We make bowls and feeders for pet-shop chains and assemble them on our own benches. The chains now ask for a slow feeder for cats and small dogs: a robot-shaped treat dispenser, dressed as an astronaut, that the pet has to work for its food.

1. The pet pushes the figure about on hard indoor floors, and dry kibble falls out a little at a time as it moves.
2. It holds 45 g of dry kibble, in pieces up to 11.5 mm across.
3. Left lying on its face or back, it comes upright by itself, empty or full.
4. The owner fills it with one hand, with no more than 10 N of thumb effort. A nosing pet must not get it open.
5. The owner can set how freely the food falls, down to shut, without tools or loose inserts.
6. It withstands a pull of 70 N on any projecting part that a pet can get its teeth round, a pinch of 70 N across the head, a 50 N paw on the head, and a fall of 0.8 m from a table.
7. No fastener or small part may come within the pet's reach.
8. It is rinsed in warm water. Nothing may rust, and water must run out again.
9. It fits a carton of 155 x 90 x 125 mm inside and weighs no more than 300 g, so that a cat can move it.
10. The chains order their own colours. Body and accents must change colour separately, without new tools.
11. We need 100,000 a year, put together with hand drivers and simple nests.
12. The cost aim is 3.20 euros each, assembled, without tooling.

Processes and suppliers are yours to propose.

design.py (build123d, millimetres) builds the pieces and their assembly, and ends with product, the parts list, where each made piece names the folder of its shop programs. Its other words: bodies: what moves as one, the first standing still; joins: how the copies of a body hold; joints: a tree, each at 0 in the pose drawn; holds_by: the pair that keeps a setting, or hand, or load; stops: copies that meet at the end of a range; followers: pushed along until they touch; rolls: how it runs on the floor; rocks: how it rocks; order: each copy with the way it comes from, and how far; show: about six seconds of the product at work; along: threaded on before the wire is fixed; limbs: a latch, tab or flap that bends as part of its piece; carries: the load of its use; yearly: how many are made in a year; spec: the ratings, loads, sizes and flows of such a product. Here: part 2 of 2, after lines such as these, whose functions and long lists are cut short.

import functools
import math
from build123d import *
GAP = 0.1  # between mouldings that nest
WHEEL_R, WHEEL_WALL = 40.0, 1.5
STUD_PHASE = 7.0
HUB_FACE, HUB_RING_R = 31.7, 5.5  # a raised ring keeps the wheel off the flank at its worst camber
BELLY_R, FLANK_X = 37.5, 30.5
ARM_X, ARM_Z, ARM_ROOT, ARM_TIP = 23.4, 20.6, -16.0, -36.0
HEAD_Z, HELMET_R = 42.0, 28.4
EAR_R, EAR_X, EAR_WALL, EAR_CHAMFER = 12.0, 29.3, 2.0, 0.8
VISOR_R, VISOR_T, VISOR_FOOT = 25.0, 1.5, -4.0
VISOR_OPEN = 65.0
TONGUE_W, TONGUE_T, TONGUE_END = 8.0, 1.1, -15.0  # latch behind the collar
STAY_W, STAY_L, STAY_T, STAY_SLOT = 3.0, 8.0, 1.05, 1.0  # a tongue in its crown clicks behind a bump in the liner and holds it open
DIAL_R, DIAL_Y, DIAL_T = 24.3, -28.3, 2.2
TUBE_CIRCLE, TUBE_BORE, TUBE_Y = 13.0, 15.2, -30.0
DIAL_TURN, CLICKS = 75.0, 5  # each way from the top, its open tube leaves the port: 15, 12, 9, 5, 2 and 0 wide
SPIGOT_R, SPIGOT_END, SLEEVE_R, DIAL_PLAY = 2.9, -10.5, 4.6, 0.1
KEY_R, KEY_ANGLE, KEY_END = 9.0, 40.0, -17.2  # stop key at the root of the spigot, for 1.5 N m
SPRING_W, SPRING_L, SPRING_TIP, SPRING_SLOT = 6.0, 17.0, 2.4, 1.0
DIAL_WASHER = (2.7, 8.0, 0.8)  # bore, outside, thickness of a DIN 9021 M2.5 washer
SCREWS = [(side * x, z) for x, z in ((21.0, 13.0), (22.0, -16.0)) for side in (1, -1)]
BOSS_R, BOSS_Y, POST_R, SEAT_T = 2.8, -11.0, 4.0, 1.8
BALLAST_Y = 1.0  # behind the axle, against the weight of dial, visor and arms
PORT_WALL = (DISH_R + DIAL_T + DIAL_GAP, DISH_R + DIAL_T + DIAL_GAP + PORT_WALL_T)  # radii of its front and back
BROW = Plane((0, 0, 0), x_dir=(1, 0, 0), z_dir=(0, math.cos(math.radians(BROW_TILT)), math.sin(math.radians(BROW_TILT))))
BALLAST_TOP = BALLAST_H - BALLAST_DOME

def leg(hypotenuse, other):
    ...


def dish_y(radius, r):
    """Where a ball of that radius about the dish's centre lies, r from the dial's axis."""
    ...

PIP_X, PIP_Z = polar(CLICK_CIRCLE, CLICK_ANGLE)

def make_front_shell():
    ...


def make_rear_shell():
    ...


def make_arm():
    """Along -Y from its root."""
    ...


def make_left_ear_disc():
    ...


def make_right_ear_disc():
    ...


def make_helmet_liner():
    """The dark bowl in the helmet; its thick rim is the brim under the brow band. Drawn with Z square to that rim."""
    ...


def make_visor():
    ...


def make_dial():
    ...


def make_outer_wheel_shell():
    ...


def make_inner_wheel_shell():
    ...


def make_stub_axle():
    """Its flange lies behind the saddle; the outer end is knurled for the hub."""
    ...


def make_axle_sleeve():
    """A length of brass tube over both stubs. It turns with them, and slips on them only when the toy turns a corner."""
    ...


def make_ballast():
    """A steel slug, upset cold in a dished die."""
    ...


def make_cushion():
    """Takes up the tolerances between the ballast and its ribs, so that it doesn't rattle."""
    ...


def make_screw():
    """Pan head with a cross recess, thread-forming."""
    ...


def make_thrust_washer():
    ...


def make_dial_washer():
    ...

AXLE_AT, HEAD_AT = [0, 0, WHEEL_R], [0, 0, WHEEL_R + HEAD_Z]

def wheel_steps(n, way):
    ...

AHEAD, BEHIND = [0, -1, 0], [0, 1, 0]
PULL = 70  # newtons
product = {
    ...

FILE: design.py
    "joints": [
        {"name": "left wheel", "type": "hinge", "on": "body", "moves": "left wheel", "at": [FLANK_X, 0, WHEEL_R], "axis": [1, 0, 0]},
        {"name": "right wheel", "type": "hinge", "on": "body", "moves": "right wheel", "at": [-FLANK_X, 0, WHEEL_R], "axis": [1, 0, 0]},
        # The latch holds the visor shut, and the stay holds it open against its stop
        {"name": "visor", "type": "hinge", "on": "body", "moves": "visor", "at": HEAD_AT, "axis": [-1, 0, 0], "range": [0, VISOR_OPEN], "holds_by": ["visor latch", "Front shell-1"]},
        {"name": "dial", "type": "hinge", "on": "body", "moves": "dial", "at": [0, KEY_END, WHEEL_R], "axis": [0, 1, 0], "range": [-DIAL_TURN, DIAL_TURN], "holds_by": ["Dial-1", "dial click"]},
    ],
    "stops": [
        {"joint": "visor", "at": 0, "between": ["Visor-1", "Front shell-1"]},
        {"joint": "visor", "at": VISOR_OPEN, "between": ["Visor-1", "Helmet liner-1"]},
        {"joint": "dial", "at": -DIAL_TURN, "between": ["Dial-1", "Front shell-1"]},
        {"joint": "dial", "at": DIAL_TURN, "between": ["Dial-1", "Front shell-1"]},
    ],
    "limbs": [
        {"name": "visor latch", "of": "Visor-1", "box": [[-TONGUE_W, -HELMET_R, TONGUE_END - 1], [TONGUE_W, -EAR_R, VISOR_FOOT - GAP]], "at": [0, TONGUE_T / 2 - leg(VISOR_R, VISOR_FOOT), WHEEL_R + HEAD_Z + VISOR_FOOT], "axis": [1, 0, 0], "range": [0, 6]},
        {"name": "visor stay", "of": "Visor-1", "box": [[-(STAY_W + STAY_SLOT) / 2, GAP - STAY_L, EAR_R], [(STAY_W + STAY_SLOT) / 2, 1, HELMET_R]], "at": [0, -STAY_L, WHEEL_R + HEAD_Z + leg(VISOR_R - STAY_T / 2, STAY_L)], "axis": [-1, 0, 0], "range": [0, 4]},
        {"name": "dial click", "of": "Front shell-1", "box": [[PIP_X - (SPRING_W + SPRING_SLOT) / 2, DIAL_Y, PIP_Z - SPRING_TIP - SPRING_SLOT / 2], [PIP_X + (SPRING_W + SPRING_SLOT) / 2, KEY_END, PIP_Z + SPRING_L]], "at": [PIP_X, dish_y(sum(PORT_WALL) / 2, -PIP_X), WHEEL_R + PIP_Z + SPRING_L], "axis": [leg(PORT_WALL[0], PIP_X), -PIP_X, 0], "range": [0, 4.5]},
    ],
    "followers": [
        {"joint": "visor latch", "between": ["visor latch", "Front shell-1"], "toward": -1},
        {"joint": "visor stay", "between": ["visor stay", "Helmet liner-1"], "toward": -1},
        {"joint": "dial click", "between": ["dial click", "Dial-1"], "toward": -1},
    ],
    "rolls": {"along": [0, -1, 0], "wheels": [["left wheel", "Outer wheel shell-1"], ["right wheel", "Outer wheel shell-2"]]},
    "rocks": {"axis": [1, 0, 0], "centre": AXLE_AT, "range": [-106, 103]},
    "order": [  # the rear shell lies on its back in a nest, and all that is laid in it stays by its weight; the last screws go in from below
        {"put": ["Rear shell-1"]},
        {"put": ["Helmet liner-1"], "from": AHEAD, "travel": 45},
        {"group": "head", "steps": [  # carried by a pinch across the ear discs
            {"put": ["Visor-1"]},
            {"put": ["Left ear disc-1"], "from": [1, 0, 0], "travel": 10},
            {"put": ["Right ear disc-1"], "from": [-1, 0, 0], "travel": 10},
        ]},
        {"put": ["@head"], "from": list(-BROW.z_dir), "travel": 30},
        {"group": "weight", "steps": [
            {"put": ["Ballast-1"]},
            {"put": ["Cushion-1"], "from": [0, 0, 1], "travel": 10},
        ]},
        {"put": ["@weight"], "from": AHEAD, "travel": 40},
        wheel_steps(1, 1),
        wheel_steps(2, -1),
        {"group": "wheel set", "steps": [
            {"put": ["@wheel 1"]},
            {"put": ["Axle sleeve-1"], "from": [-1, 0, 0], "travel": 20},
            {"put": ["@wheel 2"], "from": [-1, 0, 0], "travel": 20},
        ]},
        {"put": ["@wheel set"], "from": AHEAD, "travel": 60},
        {"group": "front", "steps": [
            {"put": ["Front shell-1"]},
            {"put": ["Arm-1", "Arm-2"], "from": AHEAD, "travel": 20},
            {"put": ["Screw-5", "Screw-6"], "from": BEHIND, "travel": 25},
            {"put": ["Dial-1"], "from": AHEAD, "travel": 20},
            {"put": ["Dial washer-1"], "from": BEHIND, "travel": 20},
            {"put": ["Screw-7"], "from": BEHIND, "travel": 25},
        ]},
        {"put": ["@front"], "from": AHEAD, "travel": 60},
        {"put": [f"Screw-{n}" for n in (1, 2, 3, 4)], "from": BEHIND, "travel": 50},
    ],
    "show": [
        {"move": {"dial": DIAL_TURN}, "seconds": 0.7},
        {"move": {"visor": VISOR_OPEN}, "seconds": 0.9},
        {"move": {"visor": 0}, "seconds": 0.7},
        {"move": {"dial": 0}, "seconds": 0.7},
        {"move": {"roll": 60, "rock": 60}, "seconds": 0.9},
        {"move": {"roll": 130, "rock": -45}, "seconds": 0.9},
        {"move": {"roll": 170, "rock": 25}, "seconds": 0.7},
        {"move": {"roll": 180, "rock": 0}, "seconds": 0.5},
    ],
    "carries": [{"on": ["Front shell-1", "Rear shell-1"], "newtons": 0.45}, {"on": ["Rear shell-1"], "newtons": 50}],  # 45 g of kibble; a paw on the helmet
    "spec": {
        "size": [138, 80, 111],
        "grams": 246,
        "flows": [{"of": "dry kibble", "in": HEAD_AT, "out": [0, TUBE_Y + 1, WHEEL_R + TUBE_CIRCLE], "open": {"dial": 0}, "bore": 11.5}],
        "loads": [  # a pet's pull or bite on what stands out
            {"on": "Outer wheel shell-1", "newtons": PULL, "way": [1, 0, 0]},
            {"on": "Arm-1", "newtons": PULL, "way": [0, -1, 0]},
            {"on": "Left ear disc-1", "newtons": PULL, "way": [1, 0, 0]},
            {"on": "Right ear disc-1", "newtons": PULL, "way": [1, 0, 0]},  # pinched inward
        ],
    },
}

if __name__ == "__main__":
    body, head = Pos(AXLE_AT), Pos(HEAD_AT)
    forward = Rot(-90, 0, 0)  # a screw's shank points to the front
    wheels = [body * Rot(STUD_PHASE, 0, 0), body * Rot(0, 0, 180) * Rot(STUD_PHASE, 0, 0)]
    outer, inner, axle, thrust, arm, screw = make_outer_wheel_shell(), make_inner_wheel_shell(), make_stub_axle(), make_thrust_washer(), make_arm(), make_screw()
    assembly = Compound(children=[
        body * make_front_shell(),  # Front shell-1
        body * make_rear_shell(),  # Rear shell-1
        head * make_left_ear_disc(),  # Left ear disc-1
        head * make_right_ear_disc(),  # Right ear disc-1
        head * BROW.location * make_helmet_liner(),  # Helmet liner-1
        head * make_visor(),  # Visor-1
        *[body * Pos(side * ARM_X, ARM_ROOT, ARM_Z) * arm for side in (1, -1)],  # Arm
        body * make_dial(),  # Dial-1
        body * Pos(0, BALLAST_Y, 0) * make_ballast(),  # Ballast-1
        body * Pos(0, 0, BALLAST_TOP) * make_cushion(),  # Cushion-1
        *[place * outer for place in wheels],  # Outer wheel shell
        *[place * inner for place in wheels],  # Inner wheel shell
        *[place * axle for place in wheels],  # Stub axle
        body * make_axle_sleeve(),  # Axle sleeve-1
        *[place * Pos(HUB_FACE, 0, 0) * Rot(0, -90, 0) * thrust for place in wheels],  # Thrust washer
        body * Pos(0, SPIGOT_END, 0) * forward * make_dial_washer(),  # Dial washer-1
        *[body * Pos(x, BOSS_Y + SEAT_T, z) * forward * screw for x, z in SCREWS],  # Screw
        *[body * Pos(side * ARM_X, ARM_ROOT + SEAT_T, ARM_Z) * forward * screw for side in (1, -1)],  # Screw
        body * Pos(0, SPIGOT_END + DIAL_WASHER[2], 0) * forward * screw,  # Screw-7
    ])
